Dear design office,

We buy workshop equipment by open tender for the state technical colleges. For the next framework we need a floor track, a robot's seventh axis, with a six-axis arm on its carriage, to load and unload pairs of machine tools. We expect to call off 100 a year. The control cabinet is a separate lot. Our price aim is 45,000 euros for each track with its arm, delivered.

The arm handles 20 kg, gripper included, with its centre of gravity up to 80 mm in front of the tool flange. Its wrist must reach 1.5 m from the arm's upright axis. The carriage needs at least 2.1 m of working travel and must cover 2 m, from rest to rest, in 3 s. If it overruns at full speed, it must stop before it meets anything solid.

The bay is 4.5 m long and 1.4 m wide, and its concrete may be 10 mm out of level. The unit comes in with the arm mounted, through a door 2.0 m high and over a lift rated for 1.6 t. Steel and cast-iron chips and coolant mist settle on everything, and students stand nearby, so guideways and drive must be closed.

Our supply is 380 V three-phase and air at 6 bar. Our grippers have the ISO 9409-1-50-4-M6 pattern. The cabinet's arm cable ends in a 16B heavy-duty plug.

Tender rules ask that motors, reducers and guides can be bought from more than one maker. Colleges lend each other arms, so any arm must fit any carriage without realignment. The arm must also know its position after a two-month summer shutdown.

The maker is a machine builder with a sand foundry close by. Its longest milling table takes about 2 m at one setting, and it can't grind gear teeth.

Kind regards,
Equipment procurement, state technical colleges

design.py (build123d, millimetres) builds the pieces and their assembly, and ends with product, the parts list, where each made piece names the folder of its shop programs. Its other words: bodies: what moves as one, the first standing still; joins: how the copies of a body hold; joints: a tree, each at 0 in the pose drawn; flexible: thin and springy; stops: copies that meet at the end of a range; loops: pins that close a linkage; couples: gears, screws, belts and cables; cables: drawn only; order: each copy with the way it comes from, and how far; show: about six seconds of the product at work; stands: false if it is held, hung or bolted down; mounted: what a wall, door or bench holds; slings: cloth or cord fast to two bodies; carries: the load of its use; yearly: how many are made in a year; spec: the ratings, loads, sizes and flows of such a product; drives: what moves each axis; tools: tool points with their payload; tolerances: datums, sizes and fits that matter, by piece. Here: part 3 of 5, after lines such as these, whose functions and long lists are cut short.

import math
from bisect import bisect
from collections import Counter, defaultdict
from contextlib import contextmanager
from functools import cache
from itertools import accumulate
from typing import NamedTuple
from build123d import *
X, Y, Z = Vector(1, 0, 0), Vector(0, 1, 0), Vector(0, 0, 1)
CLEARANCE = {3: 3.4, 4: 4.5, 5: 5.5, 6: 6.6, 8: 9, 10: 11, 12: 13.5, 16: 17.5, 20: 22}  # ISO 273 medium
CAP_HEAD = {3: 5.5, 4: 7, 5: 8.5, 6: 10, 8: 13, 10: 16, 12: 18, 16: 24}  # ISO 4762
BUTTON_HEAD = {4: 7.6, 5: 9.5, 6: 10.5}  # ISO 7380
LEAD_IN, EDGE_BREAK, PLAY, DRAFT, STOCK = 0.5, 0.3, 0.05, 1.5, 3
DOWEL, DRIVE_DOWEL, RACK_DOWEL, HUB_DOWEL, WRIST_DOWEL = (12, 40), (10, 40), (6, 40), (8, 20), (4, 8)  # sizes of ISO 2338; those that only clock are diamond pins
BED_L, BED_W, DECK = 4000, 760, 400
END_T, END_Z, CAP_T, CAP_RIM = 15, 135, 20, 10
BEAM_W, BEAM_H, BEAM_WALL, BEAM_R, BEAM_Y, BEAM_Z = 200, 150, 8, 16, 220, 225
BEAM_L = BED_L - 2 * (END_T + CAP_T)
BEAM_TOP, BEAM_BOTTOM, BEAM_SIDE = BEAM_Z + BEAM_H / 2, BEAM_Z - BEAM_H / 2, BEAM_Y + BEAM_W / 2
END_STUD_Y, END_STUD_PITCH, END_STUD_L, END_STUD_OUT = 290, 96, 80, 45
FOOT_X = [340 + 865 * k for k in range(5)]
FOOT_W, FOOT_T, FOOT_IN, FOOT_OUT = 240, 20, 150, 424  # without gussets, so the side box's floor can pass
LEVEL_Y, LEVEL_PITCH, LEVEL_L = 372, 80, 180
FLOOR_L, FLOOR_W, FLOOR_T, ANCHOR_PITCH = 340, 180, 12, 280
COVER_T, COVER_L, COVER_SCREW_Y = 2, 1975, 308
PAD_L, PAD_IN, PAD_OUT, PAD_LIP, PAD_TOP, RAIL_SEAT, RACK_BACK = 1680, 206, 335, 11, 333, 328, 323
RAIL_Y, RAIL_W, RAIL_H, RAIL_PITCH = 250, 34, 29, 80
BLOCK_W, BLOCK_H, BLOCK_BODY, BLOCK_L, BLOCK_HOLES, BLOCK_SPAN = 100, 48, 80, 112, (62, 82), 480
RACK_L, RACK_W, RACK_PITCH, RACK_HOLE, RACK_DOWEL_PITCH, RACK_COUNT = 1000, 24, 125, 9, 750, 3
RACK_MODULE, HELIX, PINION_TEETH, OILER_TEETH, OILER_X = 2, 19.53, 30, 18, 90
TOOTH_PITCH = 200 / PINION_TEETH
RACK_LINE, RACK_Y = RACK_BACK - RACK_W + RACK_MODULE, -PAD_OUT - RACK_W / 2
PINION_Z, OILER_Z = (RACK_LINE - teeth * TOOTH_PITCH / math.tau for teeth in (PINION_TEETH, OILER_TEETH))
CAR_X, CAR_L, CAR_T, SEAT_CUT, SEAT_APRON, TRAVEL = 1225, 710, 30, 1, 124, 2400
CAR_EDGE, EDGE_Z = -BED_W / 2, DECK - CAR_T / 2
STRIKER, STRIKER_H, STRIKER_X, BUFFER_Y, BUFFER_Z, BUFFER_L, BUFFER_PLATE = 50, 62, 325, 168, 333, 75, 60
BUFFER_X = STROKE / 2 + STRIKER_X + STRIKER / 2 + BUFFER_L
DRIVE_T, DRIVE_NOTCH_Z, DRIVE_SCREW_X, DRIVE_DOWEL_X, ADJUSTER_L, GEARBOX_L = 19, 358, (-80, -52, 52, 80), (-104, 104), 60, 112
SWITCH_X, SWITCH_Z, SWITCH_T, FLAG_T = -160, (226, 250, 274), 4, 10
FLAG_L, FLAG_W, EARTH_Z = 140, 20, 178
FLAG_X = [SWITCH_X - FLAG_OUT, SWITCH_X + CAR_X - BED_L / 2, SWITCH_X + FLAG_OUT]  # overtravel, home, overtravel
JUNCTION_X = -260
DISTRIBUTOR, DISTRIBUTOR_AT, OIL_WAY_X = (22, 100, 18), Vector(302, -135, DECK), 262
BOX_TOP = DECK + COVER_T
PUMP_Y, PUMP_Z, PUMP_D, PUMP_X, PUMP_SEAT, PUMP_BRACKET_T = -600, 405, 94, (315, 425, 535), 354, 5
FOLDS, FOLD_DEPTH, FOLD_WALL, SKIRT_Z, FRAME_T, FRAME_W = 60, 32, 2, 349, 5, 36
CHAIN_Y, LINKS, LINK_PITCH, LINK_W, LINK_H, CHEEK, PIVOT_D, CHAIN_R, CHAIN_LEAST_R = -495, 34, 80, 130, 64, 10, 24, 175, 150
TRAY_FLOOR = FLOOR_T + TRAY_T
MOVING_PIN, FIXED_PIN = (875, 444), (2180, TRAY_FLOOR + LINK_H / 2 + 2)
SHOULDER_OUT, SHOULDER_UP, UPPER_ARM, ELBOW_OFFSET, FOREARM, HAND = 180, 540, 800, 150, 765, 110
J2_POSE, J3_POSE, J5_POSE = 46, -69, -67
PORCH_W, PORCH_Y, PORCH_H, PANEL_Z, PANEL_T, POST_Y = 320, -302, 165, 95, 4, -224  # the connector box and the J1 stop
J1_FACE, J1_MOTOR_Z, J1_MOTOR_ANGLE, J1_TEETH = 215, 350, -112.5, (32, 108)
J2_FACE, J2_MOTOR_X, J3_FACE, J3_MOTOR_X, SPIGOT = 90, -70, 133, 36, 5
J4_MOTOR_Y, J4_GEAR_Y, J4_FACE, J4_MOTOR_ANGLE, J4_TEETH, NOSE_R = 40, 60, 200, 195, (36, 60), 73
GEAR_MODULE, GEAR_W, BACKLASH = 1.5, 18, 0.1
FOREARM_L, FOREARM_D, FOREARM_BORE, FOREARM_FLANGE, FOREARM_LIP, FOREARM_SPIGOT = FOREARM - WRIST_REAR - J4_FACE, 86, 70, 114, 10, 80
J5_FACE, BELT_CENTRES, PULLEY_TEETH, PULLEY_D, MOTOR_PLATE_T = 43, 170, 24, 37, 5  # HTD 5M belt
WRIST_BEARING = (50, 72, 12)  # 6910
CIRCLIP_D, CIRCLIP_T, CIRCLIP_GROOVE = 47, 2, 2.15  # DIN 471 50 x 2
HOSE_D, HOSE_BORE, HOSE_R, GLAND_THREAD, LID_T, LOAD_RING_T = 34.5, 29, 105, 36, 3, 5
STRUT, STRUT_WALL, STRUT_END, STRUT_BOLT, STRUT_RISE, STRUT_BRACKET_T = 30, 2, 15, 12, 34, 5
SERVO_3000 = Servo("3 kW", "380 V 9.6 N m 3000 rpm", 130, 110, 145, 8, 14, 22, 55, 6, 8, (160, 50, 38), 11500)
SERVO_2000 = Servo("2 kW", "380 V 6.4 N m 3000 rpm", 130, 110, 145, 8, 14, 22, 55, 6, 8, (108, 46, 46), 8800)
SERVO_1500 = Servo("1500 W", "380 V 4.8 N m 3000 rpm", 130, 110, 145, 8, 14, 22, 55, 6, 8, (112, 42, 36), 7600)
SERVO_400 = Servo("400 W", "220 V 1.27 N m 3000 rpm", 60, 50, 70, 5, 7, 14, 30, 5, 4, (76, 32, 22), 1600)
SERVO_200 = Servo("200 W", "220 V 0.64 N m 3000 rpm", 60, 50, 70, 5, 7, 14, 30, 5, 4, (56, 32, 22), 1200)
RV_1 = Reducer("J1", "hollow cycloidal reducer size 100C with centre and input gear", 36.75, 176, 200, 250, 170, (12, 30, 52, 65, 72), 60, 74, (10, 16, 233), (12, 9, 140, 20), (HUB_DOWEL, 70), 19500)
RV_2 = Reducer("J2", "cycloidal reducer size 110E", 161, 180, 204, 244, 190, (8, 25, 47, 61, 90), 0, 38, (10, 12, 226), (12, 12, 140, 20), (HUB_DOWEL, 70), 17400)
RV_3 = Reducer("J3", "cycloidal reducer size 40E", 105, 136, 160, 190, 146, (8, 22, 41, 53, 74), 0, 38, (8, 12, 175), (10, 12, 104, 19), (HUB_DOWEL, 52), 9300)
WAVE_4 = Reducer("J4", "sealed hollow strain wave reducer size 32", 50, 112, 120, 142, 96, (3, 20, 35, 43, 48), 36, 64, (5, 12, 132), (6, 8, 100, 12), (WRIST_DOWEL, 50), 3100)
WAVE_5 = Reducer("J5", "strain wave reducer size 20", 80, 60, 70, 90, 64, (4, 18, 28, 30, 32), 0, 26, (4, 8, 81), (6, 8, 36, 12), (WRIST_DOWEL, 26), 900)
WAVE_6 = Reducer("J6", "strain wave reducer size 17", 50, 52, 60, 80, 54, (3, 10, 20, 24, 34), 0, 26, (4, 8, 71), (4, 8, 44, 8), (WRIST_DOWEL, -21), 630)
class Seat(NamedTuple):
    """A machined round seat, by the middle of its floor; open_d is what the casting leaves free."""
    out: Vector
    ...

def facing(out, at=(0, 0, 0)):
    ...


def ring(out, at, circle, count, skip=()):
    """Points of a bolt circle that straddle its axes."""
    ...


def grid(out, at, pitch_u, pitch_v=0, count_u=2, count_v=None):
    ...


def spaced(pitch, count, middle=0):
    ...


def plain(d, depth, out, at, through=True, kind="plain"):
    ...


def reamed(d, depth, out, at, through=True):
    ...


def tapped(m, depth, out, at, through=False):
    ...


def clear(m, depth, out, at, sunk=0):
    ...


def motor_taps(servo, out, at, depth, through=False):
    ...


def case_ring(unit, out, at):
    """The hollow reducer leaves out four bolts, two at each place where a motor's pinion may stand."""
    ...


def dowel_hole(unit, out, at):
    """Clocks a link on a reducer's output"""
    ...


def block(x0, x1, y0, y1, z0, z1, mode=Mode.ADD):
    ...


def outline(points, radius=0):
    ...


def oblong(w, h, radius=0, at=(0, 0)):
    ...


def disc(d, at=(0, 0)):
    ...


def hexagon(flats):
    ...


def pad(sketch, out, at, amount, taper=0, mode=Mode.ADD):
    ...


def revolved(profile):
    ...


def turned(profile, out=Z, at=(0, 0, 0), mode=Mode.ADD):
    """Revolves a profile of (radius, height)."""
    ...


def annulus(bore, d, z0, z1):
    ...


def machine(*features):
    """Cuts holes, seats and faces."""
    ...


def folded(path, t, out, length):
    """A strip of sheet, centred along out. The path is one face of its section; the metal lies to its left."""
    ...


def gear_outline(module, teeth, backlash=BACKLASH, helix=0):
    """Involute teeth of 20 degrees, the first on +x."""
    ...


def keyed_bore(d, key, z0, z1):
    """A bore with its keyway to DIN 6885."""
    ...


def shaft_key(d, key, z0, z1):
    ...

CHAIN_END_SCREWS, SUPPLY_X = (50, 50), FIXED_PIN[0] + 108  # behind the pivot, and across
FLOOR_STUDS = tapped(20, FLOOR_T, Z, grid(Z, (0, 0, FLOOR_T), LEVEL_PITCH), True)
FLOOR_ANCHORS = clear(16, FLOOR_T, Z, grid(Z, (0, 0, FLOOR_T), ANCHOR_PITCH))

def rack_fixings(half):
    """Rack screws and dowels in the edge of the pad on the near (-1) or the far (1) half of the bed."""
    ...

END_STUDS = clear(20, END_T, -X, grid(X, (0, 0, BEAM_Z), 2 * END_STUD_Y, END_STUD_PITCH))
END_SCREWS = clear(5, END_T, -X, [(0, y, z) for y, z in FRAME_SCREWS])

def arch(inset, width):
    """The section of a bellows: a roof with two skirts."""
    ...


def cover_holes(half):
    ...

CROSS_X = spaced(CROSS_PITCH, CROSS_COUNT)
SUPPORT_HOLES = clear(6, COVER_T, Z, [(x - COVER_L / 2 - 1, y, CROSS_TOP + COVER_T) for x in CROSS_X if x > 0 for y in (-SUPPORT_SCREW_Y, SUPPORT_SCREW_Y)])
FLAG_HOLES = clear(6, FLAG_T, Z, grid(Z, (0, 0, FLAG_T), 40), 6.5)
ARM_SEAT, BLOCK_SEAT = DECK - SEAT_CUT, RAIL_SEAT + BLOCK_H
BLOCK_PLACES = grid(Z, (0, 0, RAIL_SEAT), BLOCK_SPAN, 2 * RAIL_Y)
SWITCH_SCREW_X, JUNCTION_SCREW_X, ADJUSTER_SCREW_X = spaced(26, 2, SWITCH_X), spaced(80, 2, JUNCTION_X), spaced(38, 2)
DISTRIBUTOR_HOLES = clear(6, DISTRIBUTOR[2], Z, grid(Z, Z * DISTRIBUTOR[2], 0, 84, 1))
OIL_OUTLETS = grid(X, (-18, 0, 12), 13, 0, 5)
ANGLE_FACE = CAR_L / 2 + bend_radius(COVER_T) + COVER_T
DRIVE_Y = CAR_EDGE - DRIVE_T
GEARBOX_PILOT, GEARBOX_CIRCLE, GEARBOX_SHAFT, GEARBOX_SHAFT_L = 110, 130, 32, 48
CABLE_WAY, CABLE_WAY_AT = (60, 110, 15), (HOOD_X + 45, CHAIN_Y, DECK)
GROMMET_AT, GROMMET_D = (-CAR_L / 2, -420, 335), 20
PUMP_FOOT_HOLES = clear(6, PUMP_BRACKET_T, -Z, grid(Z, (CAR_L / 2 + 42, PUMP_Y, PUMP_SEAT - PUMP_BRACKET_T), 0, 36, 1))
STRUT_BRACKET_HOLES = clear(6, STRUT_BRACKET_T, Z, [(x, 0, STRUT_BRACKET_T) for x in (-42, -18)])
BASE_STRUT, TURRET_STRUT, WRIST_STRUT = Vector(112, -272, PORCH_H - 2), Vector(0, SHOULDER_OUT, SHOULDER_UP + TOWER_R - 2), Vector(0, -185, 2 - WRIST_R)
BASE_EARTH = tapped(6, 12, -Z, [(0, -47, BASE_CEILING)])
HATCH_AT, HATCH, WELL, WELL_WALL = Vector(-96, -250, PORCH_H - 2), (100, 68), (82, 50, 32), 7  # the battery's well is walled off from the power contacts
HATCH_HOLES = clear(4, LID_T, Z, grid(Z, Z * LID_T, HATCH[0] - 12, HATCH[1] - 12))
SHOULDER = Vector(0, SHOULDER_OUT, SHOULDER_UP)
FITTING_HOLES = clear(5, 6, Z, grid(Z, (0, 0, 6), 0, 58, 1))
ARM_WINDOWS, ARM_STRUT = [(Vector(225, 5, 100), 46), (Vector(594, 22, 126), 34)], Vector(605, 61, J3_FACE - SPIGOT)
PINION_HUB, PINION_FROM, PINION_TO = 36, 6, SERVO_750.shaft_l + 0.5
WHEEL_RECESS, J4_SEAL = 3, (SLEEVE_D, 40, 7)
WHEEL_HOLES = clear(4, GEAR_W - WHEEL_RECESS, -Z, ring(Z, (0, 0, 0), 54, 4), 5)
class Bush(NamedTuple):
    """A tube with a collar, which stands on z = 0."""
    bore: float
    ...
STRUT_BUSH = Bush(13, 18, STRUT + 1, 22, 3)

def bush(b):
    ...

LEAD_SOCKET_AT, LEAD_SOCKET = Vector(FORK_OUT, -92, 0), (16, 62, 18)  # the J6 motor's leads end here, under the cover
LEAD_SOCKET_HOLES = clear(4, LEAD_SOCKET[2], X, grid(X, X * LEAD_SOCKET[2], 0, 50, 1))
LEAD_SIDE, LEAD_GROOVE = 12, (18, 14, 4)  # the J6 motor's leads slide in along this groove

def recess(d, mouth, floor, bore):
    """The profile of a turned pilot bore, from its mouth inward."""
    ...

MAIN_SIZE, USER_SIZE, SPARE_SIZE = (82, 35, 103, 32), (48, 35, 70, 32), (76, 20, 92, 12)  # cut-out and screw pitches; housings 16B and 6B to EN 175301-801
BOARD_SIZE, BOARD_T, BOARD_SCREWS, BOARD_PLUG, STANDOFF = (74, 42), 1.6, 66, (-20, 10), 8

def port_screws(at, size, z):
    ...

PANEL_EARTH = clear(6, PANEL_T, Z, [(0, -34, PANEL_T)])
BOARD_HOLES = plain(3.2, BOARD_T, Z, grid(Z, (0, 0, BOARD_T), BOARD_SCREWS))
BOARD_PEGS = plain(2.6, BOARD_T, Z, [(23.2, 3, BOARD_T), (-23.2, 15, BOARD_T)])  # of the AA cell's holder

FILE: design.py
def make_battery_board():  # keeps the encoders' turn counts
    with BuildPart() as board:
        with BuildSketch():
            Rectangle(*BOARD_SIZE)
        extrude(amount=BOARD_T)
        machine(BOARD_HOLES, BOARD_PEGS)
    return board.part


HATCH_STANDOFFS = reamed(4.2, LID_T, Z, grid(Z, Z * LID_T, BOARD_SCREWS))


def make_battery_cover():
    """The battery board hangs under it, so the cell is changed with the connector panel shut."""
    with BuildPart() as cover:
        with BuildSketch():
            RectangleRounded(*HATCH, 7)
        extrude(amount=LID_T)
        machine(HATCH_HOLES, HATCH_STANDOFFS)
    return cover.part


# Frames of the links, as they stand
CARRIAGE = Pos(CAR_X, 0, 0)
BASE = CARRIAGE * Pos(0, 0, ARM_SEAT)
UPPER_LINK = BASE * Pos(SHOULDER) * Rot(J2_POSE, 0, 0)
UPPER = UPPER_LINK * Plane((0, 0, 0), x_dir=Z, z_dir=X).location
ELBOW = UPPER_LINK * Pos(0, 0, UPPER_ARM) * Rot(J3_POSE, 0, 0)
WRIST = ELBOW * Pos(0, FOREARM, ELBOW_OFFSET)
TOOL = WRIST * Rot(J5_POSE - 90, 0, 0)
PANEL = BASE * facing(-Y, (0, PORCH_Y, PANEL_Z)).location


def point(frame, p):
    return (frame * Pos(Vector(p))).position


def heading(frame, way):
    return (point(frame, way) - frame.position).normalized()


# Transport struts: each is bolted on at both ends, and comes off before the arm runs.
STRUT_ENDS, STRUT_TURNS = ("foot", "head"), 13  # so many turns take a bolt out of its thread
STRUT_FEET = [BASE * Pos(BASE_STRUT), BASE * Pos(TURRET_STRUT), WRIST * Pos(WRIST_STRUT) * Rot(180, 0, 0)]
LONG_STRUT = point(STRUT_FEET[0], Z * STRUT_RISE), point(UPPER, (ARM_STRUT.X, ARM_STRUT.Y, BASE_STRUT.X))
SHORT_STRUT = point(STRUT_FEET[1], Z * STRUT_RISE), point(STRUT_FEET[2], Z * STRUT_RISE)


def strut_span(ends):
    return round((ends[1] - ends[0]).length * 2) / 2


def strut_holes(ends):
    return plain(STRUT_BUSH.d + 0.1, STRUT, -X, [(-STRUT / 2, 0, z) for z in spaced(strut_span(ends), 2)])


def strut(ends):
    with BuildPart() as tube:
        with BuildSketch():
            RectangleRounded(STRUT, STRUT, 2 * STRUT_WALL)
            RectangleRounded(STRUT - 2 * STRUT_WALL, STRUT - 2 * STRUT_WALL, STRUT_WALL, mode=Mode.SUBTRACT)
        extrude(amount=strut_span(ends) / 2 + STRUT_END, both=True)
        machine(strut_holes(ends))
    return tube.part


def make_long_strut():
    return strut(LONG_STRUT)


def make_short_strut():
    return strut(SHORT_STRUT)


STRUT_NUT_AT, WELD_NUT = Vector(STRUT / 2 + 1 + STRUT_BRACKET_T, 0, STRUT_RISE), (19, 10)  # DIN 929 M12


def make_strut_bracket():
    back = STRUT_NUT_AT.X
    with BuildPart() as bracket:
        folded([(back, -STRUT_RISE - 14), (back, 0), (-53, 0)], STRUT_BRACKET_T, Y, 34)
        machine(STRUT_BRACKET_HOLES, clear(STRUT_BOLT, STRUT_BRACKET_T, X, [STRUT_NUT_AT]))
    return bracket.part


# Bought parts


def shank(m, length):
    tip = min(0.12 * m, 0.6)
    return [(0, -length), (m / 2 - tip, -length), (m / 2, tip - length), (m / 2, 0)]


def make_cap_screw(m, length):
    r = CAP_HEAD[m] / 2
    with BuildPart() as screw:
        turned([*shank(m, length), (r, 0), (r, 0.9 * m), (r - 0.09 * m, m), (0, m)])
        pad(hexagon(0.8 * m), -Z, (0, 0, m), 0.55 * m, mode=Mode.SUBTRACT)
    return screw.part


def make_button_screw(m, length):
    r, h = BUTTON_HEAD[m] / 2, 0.55 * m
    with BuildPart() as screw:
        turned([*shank(m, length), (r, 0), (r, 0.15 * h), (0.9 * r, 0.4 * h), (0.42 * r, h), (0, h)])
        pad(hexagon(0.6 * m), -Z, (0, 0, h), 0.6 * h, mode=Mode.SUBTRACT)
    return screw.part


def make_stud(m, length):
    with BuildPart() as stud:
        turned([*shank(m, length), (0, 0)])
    return stud.part


NUTS = {6: (10, 5.2), 12: (18, 6), 20: (30, 18)}  # ISO 4032; M12 is the thin ISO 4035


def make_nut(m, size=None):
    flats, high = size or NUTS[m]
    with BuildPart() as nut:
        extrude(hexagon(flats), high)
        Hole(m / 2)
    return nut.part


def make_ring(bore, d, h):
    with BuildPart() as piece:
        turned(annulus(bore, d, 0, h))
    return piece.part


def make_bearing_ring(inner):
    """The balls are drawn as one ring, which the inner race carries and the outer one's groove holds"""
    bore, d, wide = WRIST_BEARING
    pitch = (bore + d) / 2
    with BuildPart() as piece:
        turned(annulus(*((bore, pitch - PLAY) if inner else (pitch + PLAY, d)), 0, wide))
        with Locations(Z * wide / 2):
            Torus(pitch / 2, wide / 4 + PLAY * (not inner), mode=Mode.ADD if inner else Mode.SUBTRACT)
    return piece.part


def make_circlip():
    r = CIRCLIP_D / 2
    with BuildPart() as clip:
        with BuildSketch():
            add(disc(CIRCLIP_D + 8, (-1, 0)))
            add(oblong(10, 18, 2, (r + 1, 0)))  # lugs
            Circle(r, mode=Mode.SUBTRACT)
            with Locations((r + 2.5, 0)):
                Rectangle(10, 5, mode=Mode.SUBTRACT)
                with GridLocations(0, 11, 1, 2):
                    Circle(1.25, mode=Mode.SUBTRACT)
        extrude(amount=CIRCLIP_T)
    return clip.part


WASHER = (13, 24, 2.5)  # ISO 7089 M12, 300 HV


def make_dowel(d, length):
    r, lead = d / 2, d / 12
    with BuildPart() as dowel:
        turned([(0, 0), (r - lead, 0), (r, lead), (r, length - lead), (r - lead, length), (0, length)])
    return dowel.part


def make_diamond_dowel(d, length):
    """Its upper half keeps two lands, a fifth of it wide and 0.04 under size: it locates along y, and lets its hole lie 0.1 off along x."""
    with BuildPart() as dowel:
        add(make_dowel(d + 0.02, length))  # the shank is p6, so it can't turn in its H7 hole
        with BuildSketch(Plane.XY.offset(length / 2)):
            Circle(d)
            add(outline([(0.35 * d, 0), (0, 0.67 * d), (-0.35 * d, 0), (0, -0.67 * d)]) & disc(d - 0.04), mode=Mode.SUBTRACT)
        extrude(amount=length / 2, mode=Mode.SUBTRACT)
    return dowel.part


def make_anchor(m, grip):  # drawn down to the floor only
    with BuildPart() as anchor:
        turned([(0, -grip), (m / 2, -grip), (m / 2, 0), (m, 0), (m, 3), (0, 3)])
        extrude(hexagon(1.5 * m), m)
    return anchor.part


RAIL_L, RAIL_SUNK = 2 * PAD_L, 12
RAIL_HOLES = clear(8, RAIL_H, Z, grid(Z, (0, 0, RAIL_H), RAIL_PITCH, 0, RAIL_L // RAIL_PITCH), RAIL_SUNK)
BLOCK_TAPS = tapped(10, 18, Z, grid(Z, (0, 0, BLOCK_H), *BLOCK_HOLES), True)


def both_sides(half):
    return outline([*half, *((-u, v) for u, v in half[::-1])])


def rail_section(play=0):
    side = RAIL_W / 2 + play
    return both_sides([(side, 0), (side, 9), (side - 5, 13), (side - 5, 18), (side, 22), (side, 25), (side - 4, RAIL_H + play)])


def make_rail():
    with BuildPart() as rail:
        pad(rail_section(), X, (-RAIL_L / 2, 0, 0), RAIL_L)
        machine(RAIL_HOLES)
    return rail.part


def make_runner_block():
    side = BLOCK_W / 2
    with BuildPart() as runner:
        pad(both_sides([(35, 7.5), (35, BLOCK_H - 18), (side, BLOCK_H - 18), (side, BLOCK_H)]), X, (-BLOCK_BODY / 2, 0, 0), BLOCK_BODY)
        pad(oblong(68, 37, 4, (0, 27)), X, (3 - BLOCK_L / 2, 0, 0), BLOCK_L - 6)  # ball returns
        pad(oblong(64, 33, 4, (0, 25)), X, (-BLOCK_L / 2, 0, 0), BLOCK_L)  # end seals
        pad(hexagon(8), X, (-BLOCK_L / 2 - 8, 0, 36), BLOCK_L + 16)  # oil nipples
        pad(rail_section(PLAY), X, (-BLOCK_L, 0, 0), 2 * BLOCK_L, mode=Mode.SUBTRACT)
        machine(BLOCK_TAPS)
    return runner.part


RACK_HOLES = clear(6, RACK_W, -Y, grid(Y, (0, -RACK_W / 2, -RACK_HOLE), RACK_PITCH, 0, RACK_L // RACK_PITCH), 7)
RACK_DOWELS = reamed(RACK_DOWEL[0], RACK_W, -Y, grid(Y, (0, -RACK_W / 2, -RACK_HOLE), RACK_DOWEL_PITCH))
SKEW = math.tan(math.radians(HELIX))


def make_rack():
    """Its back is z = 0, and a tooth's gap lies at its middle."""
    line, flank, gaps = RACK_MODULE - RACK_W, math.tan(math.radians(20)) / math.cos(math.radians(HELIX)), round(RACK_L / TOOTH_PITCH) + 5
    tip, root = TOOTH_PITCH / 4 + RACK_MODULE * flank, TOOTH_PITCH / 4 - 1.25 * RACK_MODULE * flank
    teeth = [(x + u, z) for x in spaced(TOOTH_PITCH, gaps) for u, z in ((-tip, -RACK_W), (-root, line + 1.25 * RACK_MODULE), (root, line + 1.25 * RACK_MODULE), (tip, -RACK_W))]
    with BuildPart() as rack:
        side = facing(-Y, (-SKEW * RACK_W / 2, -RACK_W / 2, 0)) * outline([*teeth, (teeth[-1][0], 0), (teeth[0][0], 0)])
        extrude(side, RACK_W * math.hypot(1, SKEW), dir=Vector(SKEW, 1, 0).normalized())
        block(-RACK_L / 2, RACK_L / 2, -RACK_W, RACK_W, -2 * RACK_W, 1, Mode.INTERSECT)
        machine(RACK_HOLES, RACK_DOWELS)
    return rack.part


def helical_teeth(teeth, backlash):
    wide = RACK_W - 2
    twist = 360 * SKEW * wide / teeth / TOOTH_PITCH
    face = Pos(0, 0, -wide / 2) * Rot(0, 0, -twist / 2) * gear_outline(RACK_MODULE, teeth, backlash, HELIX)
    add(Solid.extrude_linear_with_rotation(face, (0, 0, -wide / 2), Z * wide, twist))


PINION_FLOOR = DRIVE_Y + GEARBOX_SHAFT_L - RACK_Y  # where the shaft's end bears
PINION_HOLE = clear(8, RACK_W / 2 - 1 - PINION_FLOOR, Z, [(0, 0, RACK_W / 2 - 1)], 8)


def make_track_pinion():
    hub = PINION_FLOOR - 38
    with BuildPart() as pinion:
        helical_teeth(PINION_TEETH, BACKLASH)
        turned(annulus(0, 48, hub, 1 - RACK_W / 2))
        keyed_bore(GEARBOX_SHAFT, 10, hub, PINION_FLOOR)
        machine(PINION_HOLE)
    return pinion.part


def make_oiler_pinion():
    with BuildPart() as pinion:
        helical_teeth(OILER_TEETH, 2 * BACKLASH)
        Hole(6 + PLAY)
    return pinion.part


OILER_REACH = RACK_Y - CAR_EDGE


def make_oiler_axle():
    face = RACK_W / 2 - 1 + 0.1
    with BuildPart() as axle:
        turned([*shank(10, 14), (9, 0), (9, OILER_REACH - face), (6, OILER_REACH - face), (6, OILER_REACH + face), (9, OILER_REACH + face), (9, OILER_REACH + face + 2), (0, OILER_REACH + face + 2)])
    return axle.part


GEARBOX_TAPS = [tapped(8, 16, Z, ring(Z, (0, 0, 0), GEARBOX_CIRCLE, 4)), motor_taps(SERVO_2000, -Z, (0, 0, -GEARBOX_L), 16)]
SUN_D, SUN_AT = 14, -44


def carrier_profile(play=0):
    return [(0, SUN_AT - play), (44 + play, SUN_AT - play), (44 + play, play - 12), (22 + play, play - 12), (22 + play, 8), (0, 8)]


def make_gearbox_case():
    with BuildPart() as case:
        pad(oblong(115, 115, 10), -Z, (0, 0, 0), 24)
        turned(annulus(0, GEARBOX_PILOT - 0.04, -GEARBOX_L, 6))
        pad(oblong(SERVO_2000.frame, SERVO_2000.frame, 12), Z, (0, 0, -GEARBOX_L), 28)
        turned(carrier_profile(PLAY), mode=Mode.SUBTRACT)
        turned([(0, -GEARBOX_L), *recess(SERVO_2000.pilot, -GEARBOX_L, 7 - GEARBOX_L, 50), (25, SUN_AT), (0, SUN_AT)], mode=Mode.SUBTRACT)
        machine(*GEARBOX_TAPS)
    return case.part


GEARBOX_SHAFT_TAP = tapped(8, 20, Z, [(0, 0, GEARBOX_SHAFT_L)])


def make_gearbox_carrier():
    with BuildPart() as carrier:
        turned(carrier_profile())
        turned(annulus(0, GEARBOX_SHAFT - 0.02, 0, GEARBOX_SHAFT_L))
        shaft_key(GEARBOX_SHAFT, 10, 13, GEARBOX_SHAFT_L - 2)
        turned(annulus(0, SUN_D + 1, SUN_AT, SUN_AT + 20), mode=Mode.SUBTRACT)
        machine(GEARBOX_SHAFT_TAP)
    return carrier.part


def shaft_tap(servo):
    return tapped(servo.centre, 2.5 * servo.centre, Z, [(0, 0, servo.shaft_l)])


def input_gear(servo, hub, length, gear_d):
    """A reducer's input, keyed on its motor's shaft and drawn on by a screw; it stands in the motor's frame."""
    start, wall = servo.shaft_l - min(40, servo.shaft_l - 12), servo.centre - 1
    with BuildPart() as gear:
        turned([(0, start), (hub / 2, start), (hub / 2, servo.shaft_l + wall), (gear_d / 2, servo.shaft_l + wall), (gear_d / 2, length), (0, length)])
        keyed_bore(servo.shaft, servo.key, start, servo.shaft_l)
        machine(input_hole(servo, length))
    return gear.part


def input_hole(servo, length):
    return clear(servo.centre, length - servo.shaft_l, Z, [(0, 0, length)], length - servo.shaft_l - servo.centre + 1)


SUN_SCREW = tapped(6, 11.5, -X, [(-22, 0, 32)], True)


def make_gearbox_sun():
    servo = SERVO_2000
    with BuildPart() as sun:
        turned([(0, 10), (22, 10), (22, servo.shaft_l + 8), (SUN_D / 2, servo.shaft_l + 8), (SUN_D / 2, GEARBOX_L + SUN_AT + 19), (0, GEARBOX_L + SUN_AT + 19)])
        keyed_bore(servo.shaft, servo.key, 10, servo.shaft_l)
        machine(SUN_SCREW)
    return sun.part


J1_INPUT, J2_INPUT, J3_INPUT, J6_INPUT = 62, J2_FACE - J2_MOTOR_X - 30, J3_FACE - J3_MOTOR_X - 12, 35
J1_GEAR_Z = J1_FACE + RV_1.levels[4] + 7


def make_j1_input_gear():
    servo, teeth_from = SERVO_2000, J1_MOTOR_Z - J1_GEAR_Z - GEAR_W
    with BuildPart() as gear:
        pad(gear_outline(GEAR_MODULE, J1_TEETH[0]) - disc(34), Z, (0, 0, teeth_from), GEAR_W + 2)
        add(input_gear(servo, 36, J1_INPUT, 36))
    return gear.part


def make_j2_input_gear():
    return input_gear(SERVO_3000, 36, J2_INPUT, RV_2.input - 2)


def make_j3_input_gear():
    return input_gear(SERVO_1500, 36, J3_INPUT, RV_3.input - 2)


def make_j6_wave_generator():
    return input_gear(SERVO_200, WAVE_6.input - 1, J6_INPUT, WAVE_6.input - 1)


def journal(unit, play=0):
    """An input that runs in its reducer's own bearings."""
    r, end = unit.input / 2 + play, unit.levels[4]
    return [(r, end - 18 - play), (r, end - 13 - play), (r + 5, end - 13 - play), (r + 5, end - 5 + play), (r, end - 5 + play), (r, end)]


def make_j1_centre_gear():
    r, teeth_from = RV_1.bore / 2, J1_GEAR_Z - J1_FACE
    with BuildPart() as gear:
        turned([(r, RV_1.levels[4] - 18), *journal(RV_1), (RV_1.input / 2, teeth_from), (r, teeth_from)])
        pad(gear_outline(GEAR_MODULE, J1_TEETH[1]) - disc(RV_1.bore), Z, (0, 0, teeth_from), GEAR_W)
    return gear.part


J4_INPUT_END = J4_FACE - J4_GEAR_Y - GEAR_W + WHEEL_RECESS
J4_INPUT_TAPS = tapped(4, 10, Z, [p + Z * J4_INPUT_END for p in WHEEL_HOLES.at])


def make_j4_wave_generator():
    with BuildPart() as shaft:
        turned([(WAVE_4.bore / 2, WAVE_4.levels[4] - 18), *journal(WAVE_4, -0.02), (WAVE_4.input / 2 - 0.02, J4_INPUT_END), (WAVE_4.bore / 2, J4_INPUT_END)])
        machine(J4_INPUT_TAPS)
    return shaft.part


J5_INPUT_END = WAVE_5.levels[1] + SERVO_400.shaft_l
J5_INPUT_TAP = tapped(4, 10, Z, [(0, 0, J5_INPUT_END)])


def make_j5_wave_generator():
    servo, end = SERVO_400, WAVE_5.levels[4]
    with BuildPart() as shaft:
        turned([(0, end - 18), *journal(WAVE_5), (servo.shaft / 2 - 0.01, end), (servo.shaft / 2 - 0.01, J5_INPUT_END), (0, J5_INPUT_END)])
        shaft_key(servo.shaft, servo.key, end + 3, J5_INPUT_END - 1)
        machine(J5_INPUT_TAP)
    return shaft.part


BELT_W, BELT_FROM, PULLEY_END = 9, 21.5, SERVO_400.shaft_l + 3


def make_pulley():
    start, flange = BELT_FROM - 2.5, PULLEY_D + 7
    with BuildPart() as pulley:
        with BuildSketch(Plane.XY.offset(start)):
            Circle(PULLEY_D / 2)
            with PolarLocations(PULLEY_D / 2 - 0.5, PULLEY_TEETH):
                Circle(1.55, mode=Mode.SUBTRACT)
        extrude(amount=PULLEY_END - start)
        turned(annulus(0, flange, start, start + 1.5))
        turned(annulus(0, flange, PULLEY_END - 1.5, PULLEY_END))
        keyed_bore(SERVO_400.shaft, SERVO_400.key, start, SERVO_400.shaft_l)
        machine(input_hole(SERVO_400, PULLEY_END))
    return pulley.part


def make_toothed_belt():  # drawn without its teeth
    with BuildPart() as belt:
        with BuildSketch():
            SlotCenterToCenter(BELT_CENTRES, PULLEY_D + 3.5)
            SlotCenterToCenter(BELT_CENTRES, PULLEY_D, mode=Mode.SUBTRACT)
        extrude(amount=BELT_W)
    return belt.part


SEAL_WALL, SEAL_W = 8, 7
CYCLOIDS = (RV_1, RV_2, RV_3)


def race(unit, play=0):
    """The ring of the output bearing, between case and output."""
    start = max(unit.levels[1], unit.output_bolts[3] + 3)
    return annulus(unit.output - 16 - 2 * play, unit.output + 5, start - play, unit.levels[2] - 1 + play)


def output_profile(unit, play=0):
    r, waist, step, end = unit.output / 2 - 0.02 + play, unit.tail / 2 - 6 + play, unit.levels[2] - 2, unit.levels[4]
    return [(0, 0), (r - LEAD_IN, 0), (r, LEAD_IN), (r, step), (waist, step), (waist, end), (0, end)]

def case_holes(unit):
    """The screws of the fifth axis come from the pulley's side, all others from the output's."""
    _, front, back, _, _ = unit.levels
    out, z = (Z, back) if unit is WAVE_5 else (-Z, front)
    return clear(unit.case_bolts[0], back - front, out, case_ring(unit, out, (0, 0, z)))


def output_taps(unit):
    m, count, circle, depth = unit.output_bolts
    return tapped(m, depth, -Z, ring(-Z, (0, 0, 0), circle, count), True)


def make_reducer_case(unit):
    (nose, front, back, pilot_end, end), r = unit.levels, unit.pilot / 2 - 0.03
    with BuildPart() as case:
        turned([(0, nose), (r, nose), (r, front), (unit.flange / 2, front), (unit.flange / 2, back), (r, back), (r, pilot_end - LEAD_IN), (r - LEAD_IN, pilot_end),
                (unit.tail / 2, pilot_end), (unit.tail / 2, end), (0, end)])
        turned(output_profile(unit, PLAY), mode=Mode.SUBTRACT)
        turned(race(unit), mode=Mode.SUBTRACT)
        if unit in CYCLOIDS:
            turned(annulus(0, unit.output + 2 * SEAL_WALL, nose, nose + SEAL_W), mode=Mode.SUBTRACT)
        machine(case_holes(unit))
    return case.part


def make_output_bearing(unit):
    with BuildPart() as bearing:
        turned(race(unit))
    return bearing.part


def make_reducer_output(unit):
    end = unit.levels[4]
    with BuildPart() as output:
        turned(output_profile(unit))
        turned(race(unit, PLAY), mode=Mode.SUBTRACT)
        if unit in (RV_1, WAVE_4, WAVE_5):
            turned([(0, end - 18 - PLAY), *journal(unit, PLAY), (0, end)], mode=Mode.SUBTRACT)
        else:
            turned(annulus(0, unit.input, 0 if unit in CYCLOIDS else 4, end), mode=Mode.SUBTRACT)  # a cycloidal one is open to the hub's grease port
        if unit.bore:
            Hole(unit.bore / 2)
        if unit is WAVE_4:
            machine(Seat(-Z, (0, 0, 4), FOREARM_SPIGOT, 4, fit=True))
        machine(output_taps(unit), dowel_hole(unit, -Z, (0, 0, 0)))
    return output.part


def make_lip_seal(bore, d, w):
    with BuildPart() as seal:
        turned([(bore / 2 + 1, 0), (d / 2, 0), (d / 2, w), (d / 2 - 1.5, w), (d / 2 - 1.5, 2), (bore / 2 + 3, 2), (bore / 2 + 2, w - 1), (bore / 2, w - 1), (bore / 2, w - 3)])
    return seal.part


def servo_holes(servo):
    return clear(servo.screw, servo.flange, -Z, ring(Z, (0, 0, -servo.flange), servo.circle, 4))


def servo_section(servo):
    """The corners are fluted to let the screws by."""
    with BuildSketch() as section:
        Rectangle(servo.frame, servo.frame)
        with PolarLocations(servo.circle / 2 + 1.6 * servo.screw, 4, 45):
            Circle(2.6 * servo.screw, mode=Mode.SUBTRACT)
        fillet(section.vertices(), servo.frame / 30)
    return section.sketch


def rotor_profile(servo, play=0):
    """Journals, magnets, brake disc and encoder disc."""
    (stator, brake, _), r = servo.lengths, servo.shaft / 2 + 3 + play
    steps = [(0.28, -servo.flange - 8, 10 - stator), (0.33, -stator - 6, -stator - 12), (0.18, -stator - brake - 6, -stator - brake - 10)]
    side = [p for share, top, bottom in steps for p in ((r, top + play), (share * servo.frame + play, top + play), (share * servo.frame + play, bottom - play), (r, bottom - play))]
    return [(0, PINION_FROM), (r, PINION_FROM), *side[:-1], (0, side[-1][1])]


SOCKET_D, SOCKET_L, PLUG_AXIS, PLUG_ARM = 20, 10, 24, 40
WRIST_SOCKET_D, WRIST_PLUG_L = 12, 32


def socket_d(servo):
    return SOCKET_D if servo.frame > 60 else WRIST_SOCKET_D


def socket_places(servo):
    """Power and encoder socket, on the motor's +y side; the smallest motor has flying leads there."""
    x, pitch, ahead = {SERVO_400: (0, 20, 18), SERVO_200: (-LEAD_SIDE, 16, 0)}.get(servo, (0, 38, 0))
    return [Vector(x, servo.frame / 2, z) for z in spaced(-pitch, 2, ahead - servo.lengths[0])]


def sockets_on(servo, top, length):
    return [p for p in socket_places(servo) if top - length < p.Z < top and servo is not SERVO_200]


def servo_module(servo, top, length):
    pad(servo_section(servo), -Z, (0, 0, top), length - 1.5)
    turned(annulus(0, 0.9 * servo.frame, top - length, top))
    for p in sockets_on(servo, top, length):
        turned(annulus(0, socket_d(servo), -1, SOCKET_L), Y, p)


def make_wrist_plug():
    r = WRIST_SOCKET_D / 2
    with BuildPart() as plug:
        turned([(0, SOCKET_L), (r, SOCKET_L), (r, 2), (r + 2, 2), (r + 2, 13), (r + 1, 13), (r + 1, WRIST_PLUG_L - 4), (r - 1, WRIST_PLUG_L), (0, WRIST_PLUG_L)])
    return plug.part


LEAD_SOCKETS = grid(Y, (11, -LEAD_SOCKET[0] / 2, 0), 0, 26, 1)


def make_lead_socket():
    with BuildPart() as socket:
        pad(oblong(*LEAD_SOCKET[:2], 3), X, (0, 0, 0), LEAD_SOCKET[2])
        for p in LEAD_SOCKETS:
            turned(annulus(0, WRIST_SOCKET_D, 0, SOCKET_L), -Y, p)
        machine(LEAD_SOCKET_HOLES)
    return socket.part


def make_motor_plug(angled):
    top = PLUG_AXIS + 11 * angled
    with BuildPart() as plug:
        turned([(0, SOCKET_L), (SOCKET_D / 2, SOCKET_L), (SOCKET_D / 2, 2), (13.5, 2), (13.5, 13), (11, 13), (11, top - 2), (9, top), (0, top)])
        if angled:
            turned([(0, 0), (8.5, 0), (8.5, 22), (11, 22), (11, PLUG_ARM - 5), (7, PLUG_ARM), (0, PLUG_ARM)], X, (0, 0, PLUG_AXIS))
    return plug.part


def make_servo_stator(servo):
    with BuildPart() as stator:
        pad(oblong(servo.frame, servo.frame, servo.frame / 8), -Z, (0, 0, 0), servo.flange)
        turned(annulus(0, servo.pilot - 0.04, 0, 3 if servo.frame < 130 else 5))
        servo_module(servo, 0, servo.lengths[0])
        turned(rotor_profile(servo, PLAY), mode=Mode.SUBTRACT)
        machine(servo_holes(servo))
    return stator.part


def make_servo_brake(servo):
    with BuildPart() as brake:
        servo_module(servo, -servo.lengths[0], servo.lengths[1])
        turned(rotor_profile(servo, PLAY), mode=Mode.SUBTRACT)
    return brake.part


def make_servo_encoder(servo):
    size = min(0.8 * servo.frame, 96)
    with BuildPart() as encoder:
        pad(oblong(size, size, size / 4), -Z, (0, 0, -sum(servo.lengths[:2])), servo.lengths[2], 2)
        fillet(encoder.edges().group_by(Axis.Z)[0], size / 14)
        turned(rotor_profile(servo, PLAY), mode=Mode.SUBTRACT)
    return encoder.part


def make_servo_rotor(servo):
    with BuildPart() as rotor:
        turned(rotor_profile(servo))
        turned(annulus(0, servo.shaft - 0.04, 0, servo.shaft_l))
        shaft_key(servo.shaft, servo.key, 12, servo.shaft_l - 2)
        machine(shaft_tap(servo))
    return rotor.part


LINK_BEND, LAP_D = 2 * math.degrees(math.asin(LINK_PITCH / 2 / CHAIN_LEAST_R)), 54


def chain_cheeks(length, outer=None, inner=None, side=1):
    """Two cheeks, with the eyes of one joint at outer and the pivots of the next at inner. Their ends stop it straight, and bent toward side."""
    edge, lap, half = LINK_W / 2, LINK_W / 2 - CHEEK / 2, side * LINK_H / 2
    end = [(0.1, half), (0.1, 0), (0.1 + LINK_H / 2 * math.tan(math.radians(LINK_BEND / 2)), -half)]
    for y in (-edge, edge - CHEEK):
        pad(outline([*end, *((length - x, v) for x, v in end[::-1])]), Y, (0, y, 0), CHEEK)
    for way in (Y, -Y):
        if outer is not None:
            turned(annulus(0, LAP_D + 1, edge - CHEEK, lap + 0.2), way, (outer, 0, 0), Mode.SUBTRACT)
            turned(annulus(0, LAP_D, lap + 0.2, edge), way, (outer, 0, 0))
            turned(annulus(0, PIVOT_D + 0.1, lap, edge), way, (outer, 0, 0), Mode.SUBTRACT)
        if inner is not None:
            turned(annulus(0, LAP_D + 1, lap, edge), way, (inner, 0, 0), Mode.SUBTRACT)
            turned([(0, edge - CHEEK), (LAP_D / 2, edge - CHEEK), (LAP_D / 2, lap), (PIVOT_D / 2, lap), (PIVOT_D / 2, edge - 0.5), (0, edge - 0.5)], way, (inner, 0, 0))


def make_chain_link():
    with BuildPart() as link:
        chain_cheeks(LINK_PITCH, 0, LINK_PITCH)
        with Locations([(LINK_PITCH / 2, 0, z) for z in spaced(LINK_H - 6, 2)]):
            Box(36, LINK_W - 2 * CHEEK, 6)
    return link.part


def chain_end_taps(drop):
    return tapped(6, 10, -Z, grid(Z, (CHAIN_END_SCREWS[0], 0, -drop), 0, CHAIN_END_SCREWS[1], 1), True)


MOVING_DROP, FIXED_DROP = MOVING_PIN[1] - BOX_TOP, FIXED_PIN[1] - TRAY_FLOOR


def make_chain_end(drop, **joint):
    with BuildPart() as end:
        chain_cheeks(66, **joint)
        if "outer" in joint:  # the fixed end swivels freely
            pad(oblong(34, LINK_H, at=(17, 0)) - disc(LAP_D) - oblong(LINK_PITCH, 18), Y, Y * -LINK_W, 2 * LINK_W, mode=Mode.SUBTRACT)
        block(36, 64, -LINK_W / 2, LINK_W / 2, -drop, 11 - drop)
        machine(chain_end_taps(drop)._replace(depth=11))
    return end.part


SUPPLY_TAPS, SUPPLY_L, SUPPLY_H = tapped(6, 12, -Z, grid(Z, (0, 0, 0), 0, CHAIN_END_SCREWS[1], 1)), 80, 58
CHAIN_CABLES = {"air": (6, -46), "arm encoders": (12, -32), "arm power": (18, -12), "track power": (12, 9), "track encoder": (8, 26), "signals": (8, 42)}  # diameter, place across


def make_cable_clamp():
    """The strain relief at each end of the chain, between the cheeks of the end bracket."""
    with BuildPart() as clamp:
        block(40, 60, CHEEK - LINK_W / 2, LINK_W / 2 - CHEEK, -20, 20)
        machine(*(plain(d, 20, X, [(60, y, 0)]) for d, y in CHAIN_CABLES.values()))
    return clamp.part


def make_supply_connector():
    """The arm's three lines end in a 16B socket like the one on the base; the track's power, encoder and signals in round sockets on top"""
    with BuildPart() as housing:
        extrude(oblong(SUPPLY_L, LINK_W, 5), SUPPLY_H)
        pad(oblong(MAIN_SIZE[2] - 10, MAIN_SIZE[1] + 8, 5), X, (SUPPLY_L / 2, 0, FIXED_DROP), SOCKET_H)
        pad(oblong(*MAIN_SIZE[:2], 3), -X, (SUPPLY_L / 2 + SOCKET_H, 0, FIXED_DROP), 14, mode=Mode.SUBTRACT)
        for y in spaced(45, 3):
            turned(annulus(SOCKET_D - 4, SOCKET_D, 0, SOCKET_L), Z, (24, y, SUPPLY_H))
        machine(SUPPLY_TAPS)
    return housing.part


BELLOWS_ENDS = [(END_T + FRAME_T, CAR_X - ANGLE_FACE), (CAR_X + ANGLE_FACE, BED_L - END_T - FRAME_T)]


def make_bellows(start, end):
    """Pleats between two stiffened end leaves."""
    leaf = 3
    step = (end - start - 2 * leaf) / FOLDS / 2
    with BuildPart() as bellows:
        loft([Face(Wire.make_polygon([(leaf + k * step, y, z) for y, z in arch(2 + FOLD_DEPTH * (k % 2), FOLD_WALL)])) for k in range(2 * FOLDS + 1)], ruled=True, clean=False)
        for x in (0, end - start - leaf):
            extrude(facing(X, (x, 0, 0)) * outline(arch(1, FRAME_W - 2)), leaf, dir=X, clean=False)
    return bellows.part


def make_bumper(d, length, m):
    with BuildPart() as bumper:
        turned([*shank(m, 1.6 * m), (d / 2, 0), (d / 2, length - 3), (d / 2 - 3, length), (0, length)])
    return bumper.part


SWITCH_REACH, SWITCH_L = -BEAM_SIDE - FLAG_T - 2.5 - CAR_EDGE, 72  # its nuts set the gap to the flag


def make_proximity_switch():
    with BuildPart() as switch:
        turned([(0, -8), (4, -8), (4, 0), (6, 0), (6, SWITCH_L), (0, SWITCH_L)])
    return switch.part


JUNCTION_HOLES = clear(6, 4, -Y, [(x - JUNCTION_X, -4, 0) for x in JUNCTION_SCREW_X])
JUNCTION = (100, 62, 90, 16)  # long, deep, high, and its top below the screws


def make_junction_box():
    long, deep, high, drop = JUNCTION
    with BuildPart() as box:
        pad(oblong(long, high, 8, (0, -drop - high / 2)), -Y, (0, 0, 0), deep)
        pad(oblong(long, 44, 4, (0, -11)), -Y, (0, 0, 0), 4)
        machine(JUNCTION_HOLES)
    return box.part


def make_oil_distributor():
    with BuildPart() as body:
        extrude(oblong(*DISTRIBUTOR[:2], 2), DISTRIBUTOR[2])
        for p in OIL_OUTLETS:
            pad(hexagon(9), X, p, 8)
        machine(DISTRIBUTOR_HOLES)
    return body.part


PUMP_TAPS = tapped(6, 14, -Z, [p + Z * PUMP_BRACKET_T - (0, PUMP_Y, PUMP_Z) for p in PUMP_FOOT_HOLES.at])


def make_oil_pump():
    r, (start, seam, _) = PUMP_D / 2, PUMP_X
    with BuildPart() as pump:
        turned([(0, start - 12), (9, start - 12), (9, start), (r - 16, start), (r - 12, start + 10), (r - 3, start + 12), (r, start + 16), (r, seam), (0, seam)], X)
        block(CAR_L / 2 + 12, seam - 4, -28, 28, PUMP_SEAT - PUMP_Z, -20)
        machine(PUMP_TAPS)
    return pump.part


def make_oil_reservoir():
    r, (_, seam, end) = PUMP_D / 2 - 3, PUMP_X
    with BuildPart() as reservoir:
        turned([(r - 3, seam), (r, seam), (r - 2, end - 6), (r - 8, end), (0, end), (0, end - 3), (r - 9, end - 3), (r - 5, end - 7)], X)
    return reservoir.part


def socket_holes(size):
    return clear(4, 4, Z, port_screws((0, 0), size, 4))


SOCKET_H, PLUG_H = 26, 58


def make_socket(size):
    with BuildPart() as socket:
        extrude(oblong(size[2] + 10, size[1] + 8, 4), 4)
        extrude(oblong(size[2] - 10, size[1] + 8, 5), SOCKET_H)
        extrude(oblong(size[0] - 1, size[1] - 1, 3), -14)
        machine(socket_holes(size))
    return socket.part


def make_plug(size, height):
    with BuildPart() as plug:
        extrude(oblong(size[2] - 10, size[1] + 8, 14), height, taper=4)
        fillet(plug.edges().group_by(Axis.Z)[-1], 7)
        with Locations((0, 0, 8)):  # latch pins
            Cylinder(3, size[2] + 2, rotation=(0, 90, 0))
    return plug.part


FITTING_MOUTH = Vector(38, 0, 30)


def make_hose_elbow():
    with BuildPart() as fitting:
        with BuildSketch():
            SlotOverall(76, 46, rotation=90)
        extrude(amount=6)
        turned([(0, 0), (22, 0), (22, 42), (18, 50), (10, 54), (0, 54)])
        turned(annulus(0, HOSE_D + 7, 0, FITTING_MOUTH.X), X, (0, 0, FITTING_MOUTH.Z))
        turned(annulus(0, 38, 0, 42), mode=Mode.SUBTRACT)
        turned(annulus(0, HOSE_D + 1, 0, FITTING_MOUTH.X), X, (0, 0, FITTING_MOUTH.Z), Mode.SUBTRACT)
        machine(FITTING_HOLES)
    return fitting.part


HOLDER_RING = Pos(0, 0, 42) * Rot(0, -25, 0)


def make_hose_holder():
    with BuildPart() as holder:
        with BuildSketch():
            SlotOverall(76, 30, rotation=90)
        extrude(amount=6)
        block(-4, 14, -12, 12, 0, 30)
        add(HOLDER_RING * (facing(X) * revolved(annulus(0, HOSE_D + 11, -12, 12))))
        add(HOLDER_RING * (facing(X) * revolved(annulus(0, HOSE_D + 1, -30, 30))), mode=Mode.SUBTRACT)
        machine(FITTING_HOLES)
    return holder.part


def make_grommet():
    r = GROMMET_D / 2
    with BuildPart() as grommet:
        turned([(4, 2), (r + 3, 2), (r + 3, 0), (r, 0), (r, -COVER_T), (r + 1, -COVER_T), (r - 1, -COVER_T - 3), (4, -COVER_T - 3)])
    return grommet.part


def make_edge_grommet():
    w, h, r = CABLE_WAY
    with BuildPart() as grommet:
        for lip, z, t in ((1, -1, 1), (0, 0, COVER_T), (3, COVER_T, 2)):
            pad(oblong(w + 2 * lip, h + 2 * lip, r + lip), Z, Z * z, t)
        pad(oblong(w - 4, h - 4, r - 2), Z, -Z, COVER_T + 3, mode=Mode.SUBTRACT)
    return grommet.part


def make_mouth_grommet(d):
    """Lines the mouth of a bore that cables leave."""
    return bush(Bush(d - 4, d, 10, d + 5, 2))


CLIP_Y, CLIP_Z, CLIP_X = -565, 388, spaced(165, 3, -15)


def make_cable_clip():  # holds the pump's lead under the side box
    with BuildPart() as clip:
        block(-12, 12, -12, 12, DECK - CLIP_Z - 2, DECK - CLIP_Z)
        block(-4, 4, -5, 5, -5, DECK - CLIP_Z)
        machine(plain(5, 8, X, [X * 4]))
    return clip.part


LUG_T, LUG_END = 1, Vector(0, 20, 3)


def make_earth_lug():
    with BuildPart() as lug:
        extrude(disc(12) + oblong(5, 14, at=(0, 7)), LUG_T)
        turned(annulus(0, 5.8, 0, 9), -Y, LUG_END)
        Hole(3.2)
    return lug.part


GLAND_L, GLAND_STUB = 18, 9


def make_hose_gland():
    with BuildPart() as gland:
        extrude(hexagon(41), GLAND_L)
        turned(annulus(0, GLAND_THREAD, -GLAND_STUB, 0))
        Hole(HOSE_BORE / 2)
    return gland.part


def make_eye(d, wire):
    with BuildPart() as eye:
        turned([*shank(10, 16), (12.5, 0), (12.5, 3), (8, 11), (0, 11)])
        with Locations((0, 0, d / 2 + 2)):
            Torus((d - wire) / 2, wire / 2, rotation=(90, 0, 0))
    return eye.part


def make_air_coupling():
    with BuildPart() as coupling:
        turned([*shank(10, 12), (9, 0), (9, 48), (0, 48)])
        extrude(hexagon(22), 10)
        turned([(0, -12), (11, -12), (11, 22), (13, 22), (13, 50), (4, 50), (4, 20), (0, 20)], X, (0, 0, 44))
    return coupling.part


# The parts list, in the order of assembly

PLACES, BODIES, JOINS, STEPS, FASTENERS = defaultdict(list), defaultdict(list), [], [[]], {}


def copies(piece, body, *places):
    names = [f"{piece}-{len(PLACES[piece]) + k + 1}" for k in range(len(places))]
    PLACES[piece] += places
    BODIES[body] += names
    return names


def placed(piece, shape):
    return [place * shape for place in PLACES[piece]]


def put(names, way=None, travel=80, **how):
    STEPS[-1].append({"put": names, **({"from": tuple(way), "travel": travel} if way else {}), **how})
    return names


def fit(piece, body, place, way=None, travel=80):
    """Puts one copy in place; it comes from way, in its own frame."""
    return put(copies(piece, body, place), way and heading(place, way), travel)[0]


def join(how, a, *others):
    JOINS.extend([a, b, how] for b in others)


@contextmanager
def aside(name, way=None, travel=150, **how):
    """What is built inside goes in as one group."""
    STEPS.append([])
    yield
    steps = STEPS.pop()
    STEPS[-1].append({"group": name, "steps": steps})
    put([f"@{name}"], way, travel, **how)


def screws(head, length, body, frame, holes, m=None):
    """Cap screws are of class 12.9; all screws and plugs go in with threadlocker, which also seals them."""
    m = m or next(size for size, d in CLEARANCE.items() if d == holes.d)
    piece = f"{head} screw M{m}x{length}"
    FASTENERS[piece] = {"bought": f"{'ISO4762' if head == 'Cap' else 'ISO7380'} M{m}x{length}", "finish": "blackened steel" if head == "Cap" else "zinc steel"}
    seats = [frame * facing(holes.out, p - holes.out * holes.sunk).location for p in holes.at]
    return put(copies(piece, body, *seats), heading(frame, holes.out), length + holes.sunk + 5)


def nuts(m, body, frame, out, seats, travel=30):
    return put(copies(f"Nut M{m}", body, *(frame * facing(out, p).location for p in seats)), heading(frame, out), travel)


def dowels(piece, body, frame, holes, into):
    """They are pressed to the floor of their blind holes; the round ones are m6 in H7, drawn at the nominal size"""
    join("press", into, *put(copies(piece, body, *(seat(frame, holes.out, p - holes.out * holes.depth) for p in holes.at)), heading(frame, holes.out), 3 * holes.depth))


def seat(frame, out, at, spin=0):
    return frame * facing(out, at).location * Rot(0, 0, spin)


MOTORS = {}


def motor(axis, servo, body, place, spin=0):
    stator, brake, encoder = (copies(f"Servo {servo.name} {part}", body, place)[0] for part in ("stator", "brake", "encoder"))
    rotor = copies(f"Servo {servo.name} rotor", f"{axis} rotor", place * Rot(0, 0, spin))[0]
    MOTORS[axis] = {"servo": servo, "on": body, "place": place, "by": [stator, rotor]}
    return [stator, brake, encoder, rotor]


def plugs(axis, piece, spin=0):
    m = MOTORS[axis]
    m["plugs"] = [seat(m["place"], Y, p, spin) for p in socket_places(m["servo"])]
    put(copies(piece, m["on"], *m["plugs"]), heading(m["place"], Y), 30)


def geared_motor(axis, servo, body, place, gear, length, screw, spin=0):
    """A motor takes its input gear on the bench, and goes in with it."""
    with aside(f"{axis} motor", heading(place, -Z), length + 30):
        put(motor(axis, servo, body, place, spin))
        fit(gear, f"{axis} rotor", place * Rot(0, 0, spin), Z)
        screws("Cap", 25 if servo.centre == 8 else 12, f"{axis} rotor", place, input_hole(servo, length))
    screws("Cap", screw, body, place, servo_holes(servo))


def reducer(unit, fixed, moving, place):
    return [*copies(f"{unit.axis} reducer case", fixed, place), *copies(f"{unit.axis} output bearing", fixed, place), *copies(f"{unit.axis} reducer output", moving, place)]


def output_dowel(unit, body):
    piece = f"{unit.axis} reducer output"
    dowels("Hub dowel" if unit in CYCLOIDS else "Wrist dowel", body, PLACES[piece][0], dowel_hole(unit, -Z, (0, 0, 0)), f"{piece}-1")


def cycloid(unit, fixed, moving, place, screw, inside=()):
    """It comes with its lip seal. Its flange, its output and its motor's flange are bedded in liquid gasket."""
    seal = copies(f"{unit.axis} lip seal", fixed, place * Pos(0, 0, unit.levels[0]))
    put([*reducer(unit, fixed, moving, place), *seal, *inside], heading(place, -Z), 130)
    screws("Cap", screw, fixed, place, case_holes(unit))


BED = Pos(BED_L / 2, 0, 0)
SIDES = [BED, BED * Rot(0, 0, 180)]  # the chain's side, and the other
ENDS = [Pos(0, 0, 0), Pos(BED_L, 0, 0) * Rot(0, 0, 180)]
FEET = [[Pos(x, side * LEVEL_Y, 0) * Rot(0, 0, 90 - 90 * side) for x in FOOT_X] for side in (-1, 1)]
HALVES = (-1, 1)
BASE_LUG = seat(BASE, -Z, BASE_EARTH.at[0], 90)
BED_LUG, PANEL_LUG = seat(Pos(), -Y, (SUPPLY_X, -BEAM_SIDE, EARTH_Z), 180), seat(PANEL, -Z, PANEL_EARTH.at[0] - Z * PANEL_T, 180)  # on bare metal


def build_bed():
    for place in FEET[0] + FEET[1]:
        fit("Floor plate", "frame", place, Z)
    put(copies("Floor anchor", "frame", *(foot * Pos(p) for foot in FEET[0] + FEET[1] for p in FLOOR_ANCHORS.at)), Z, 30)
    studs = [point(foot, (p.X, 0, 0)) for foot in FEET[0] + FEET[1] for p in FLOOR_STUDS.at]
    put(copies("Levelling stud", "frame", *(Pos(p + Z * LEVEL_L) for p in studs)), Z, 30)
    for z in (FLOOR_T, BEAM_BOTTOM - FOOT_T - NUTS[20][1]):
        nuts(20, "frame", Pos(), Z, [p + Z * z for p in studs], LEVEL_L)
    with aside("weldment", Z, 100):  # MAG fillet welds; stress-relieved, then the pads are milled and tapped
        beams = [fit("Beam", "frame", SIDES[0] * Pos(0, -BEAM_Y, BEAM_Z))]
        members = put(copies("Cross member", "frame", *(BED * Pos(x, 0, BEAM_Z) for x in CROSS_X)), Y)
        beams.append(fit("Beam", "frame", SIDES[1] * Pos(0, -BEAM_Y, BEAM_Z), -Y))
        for beam, side, feet, pads in zip(beams, SIDES, FEET, (("Near rack pad", "Far rack pad"), ("Rail pad", "Rail pad"))):
            join("weld", beam, *members)
            for half, piece in zip(HALVES, pads):
                join("weld", beam, fit("Beam cap", "frame", side * Plane((half * BEAM_L / 2, -BEAM_Y, BEAM_Z), -Y, X * half).location, Z))
                join("weld", beam, fit("Buffer bracket", "frame", side * Plane((half * (BUFFER_X + CAP_T), -BUFFER_Y, BUFFER_Z), Y * -half, X * -half).location, Y))
                join("weld", beam, fit(piece, "frame", side * Pos(half * PAD_L / 2, 0, 0), Z))
            for place in feet:
                join("weld", beam, fit("Foot", "frame", place * Pos(0, 0, BEAM_BOTTOM - FOOT_T), -Z))
    nuts(20, "frame", Pos(), Z, [p + Z * BEAM_BOTTOM for p in studs], 40)
    for side in SIDES:
        fit("Rail", "frame", rail := side * Pos(0, -RAIL_Y, RAIL_SEAT), Z)
        screws("Cap", 30, "frame", rail, RAIL_HOLES)
    for x in spaced(RACK_L, RACK_COUNT):
        fit("Rack", "frame", rack := BED * Pos(x, RACK_Y, RACK_BACK), -Y)
        screws("Cap", 30, "frame", rack, RACK_HOLES)
    for half, piece in zip(HALVES, ("Near rack pad", "Far rack pad")):  # once a gauge rack has set the pitch across the joints
        dowels("Rack dowel", "frame", PLACES[piece][0], rack_fixings(half)[1], f"{piece}-1")
    for x, z in zip(FLAG_X, SWITCH_Z):
        fit("Switch flag", "frame", flag := seat(BED, -Y, (x, -BEAM_SIDE, z)), Z)
        screws("Cap", 12, "frame", flag, FLAG_HOLES)
    fit("Earth lug", "frame", BED_LUG, Z, 30)
    screws("Button", 10, "frame", BED_LUG, clear(6, LUG_T, Z, [Z * LUG_T]))
    for bracket in PLACES["Buffer bracket"]:
        fit("End buffer", "frame", bracket * Pos(0, 0, CAP_T), Z, 30)
    for side in SIDES:
        fit("Bellows support", "frame", support := side * Pos(COVER_L / 2 + 1, 0, 0), Z, 120)
        screws("Button", 10, "frame", support, SUPPORT_HOLES)
        for half in HALVES:
            fit("Side cover", "frame", cover := side * Pos(half * (COVER_L / 2 + 1), 0, 0), Z)
            screws("Button", 12, "frame", cover, cover_holes(half))
    for p in sorted(BLOCK_PLACES, key=lambda p: -p.X):
        fit("Runner block", "carriage", CARRIAGE * Pos(p), -X, CAR_X + p.X + BLOCK_L)
    for end in ENDS:
        put(copies("End stud", "frame", *(seat(end, -X, p - X * END_STUD_OUT) for p in END_STUDS.at)), heading(end, -X), 50)
        fit("End plate", "frame", end, -X)
        nuts(20, "frame", end, -X, END_STUDS.at, 60)
        fit("Bellows frame", "frame", end * Pos(END_T, 0, 0), Z)
        screws("Cap", 20, "frame", end, END_SCREWS)


def in_mesh(x, teeth):
    """The turn that puts a tooth of a pinion at x into the rack's nearest gap."""
    return -90 - 360 / teeth * math.remainder((x - BED_L / 2) / TOOTH_PITCH, 1)


GEARBOX = seat(CARRIAGE, Y, (0, DRIVE_Y, PINION_Z))
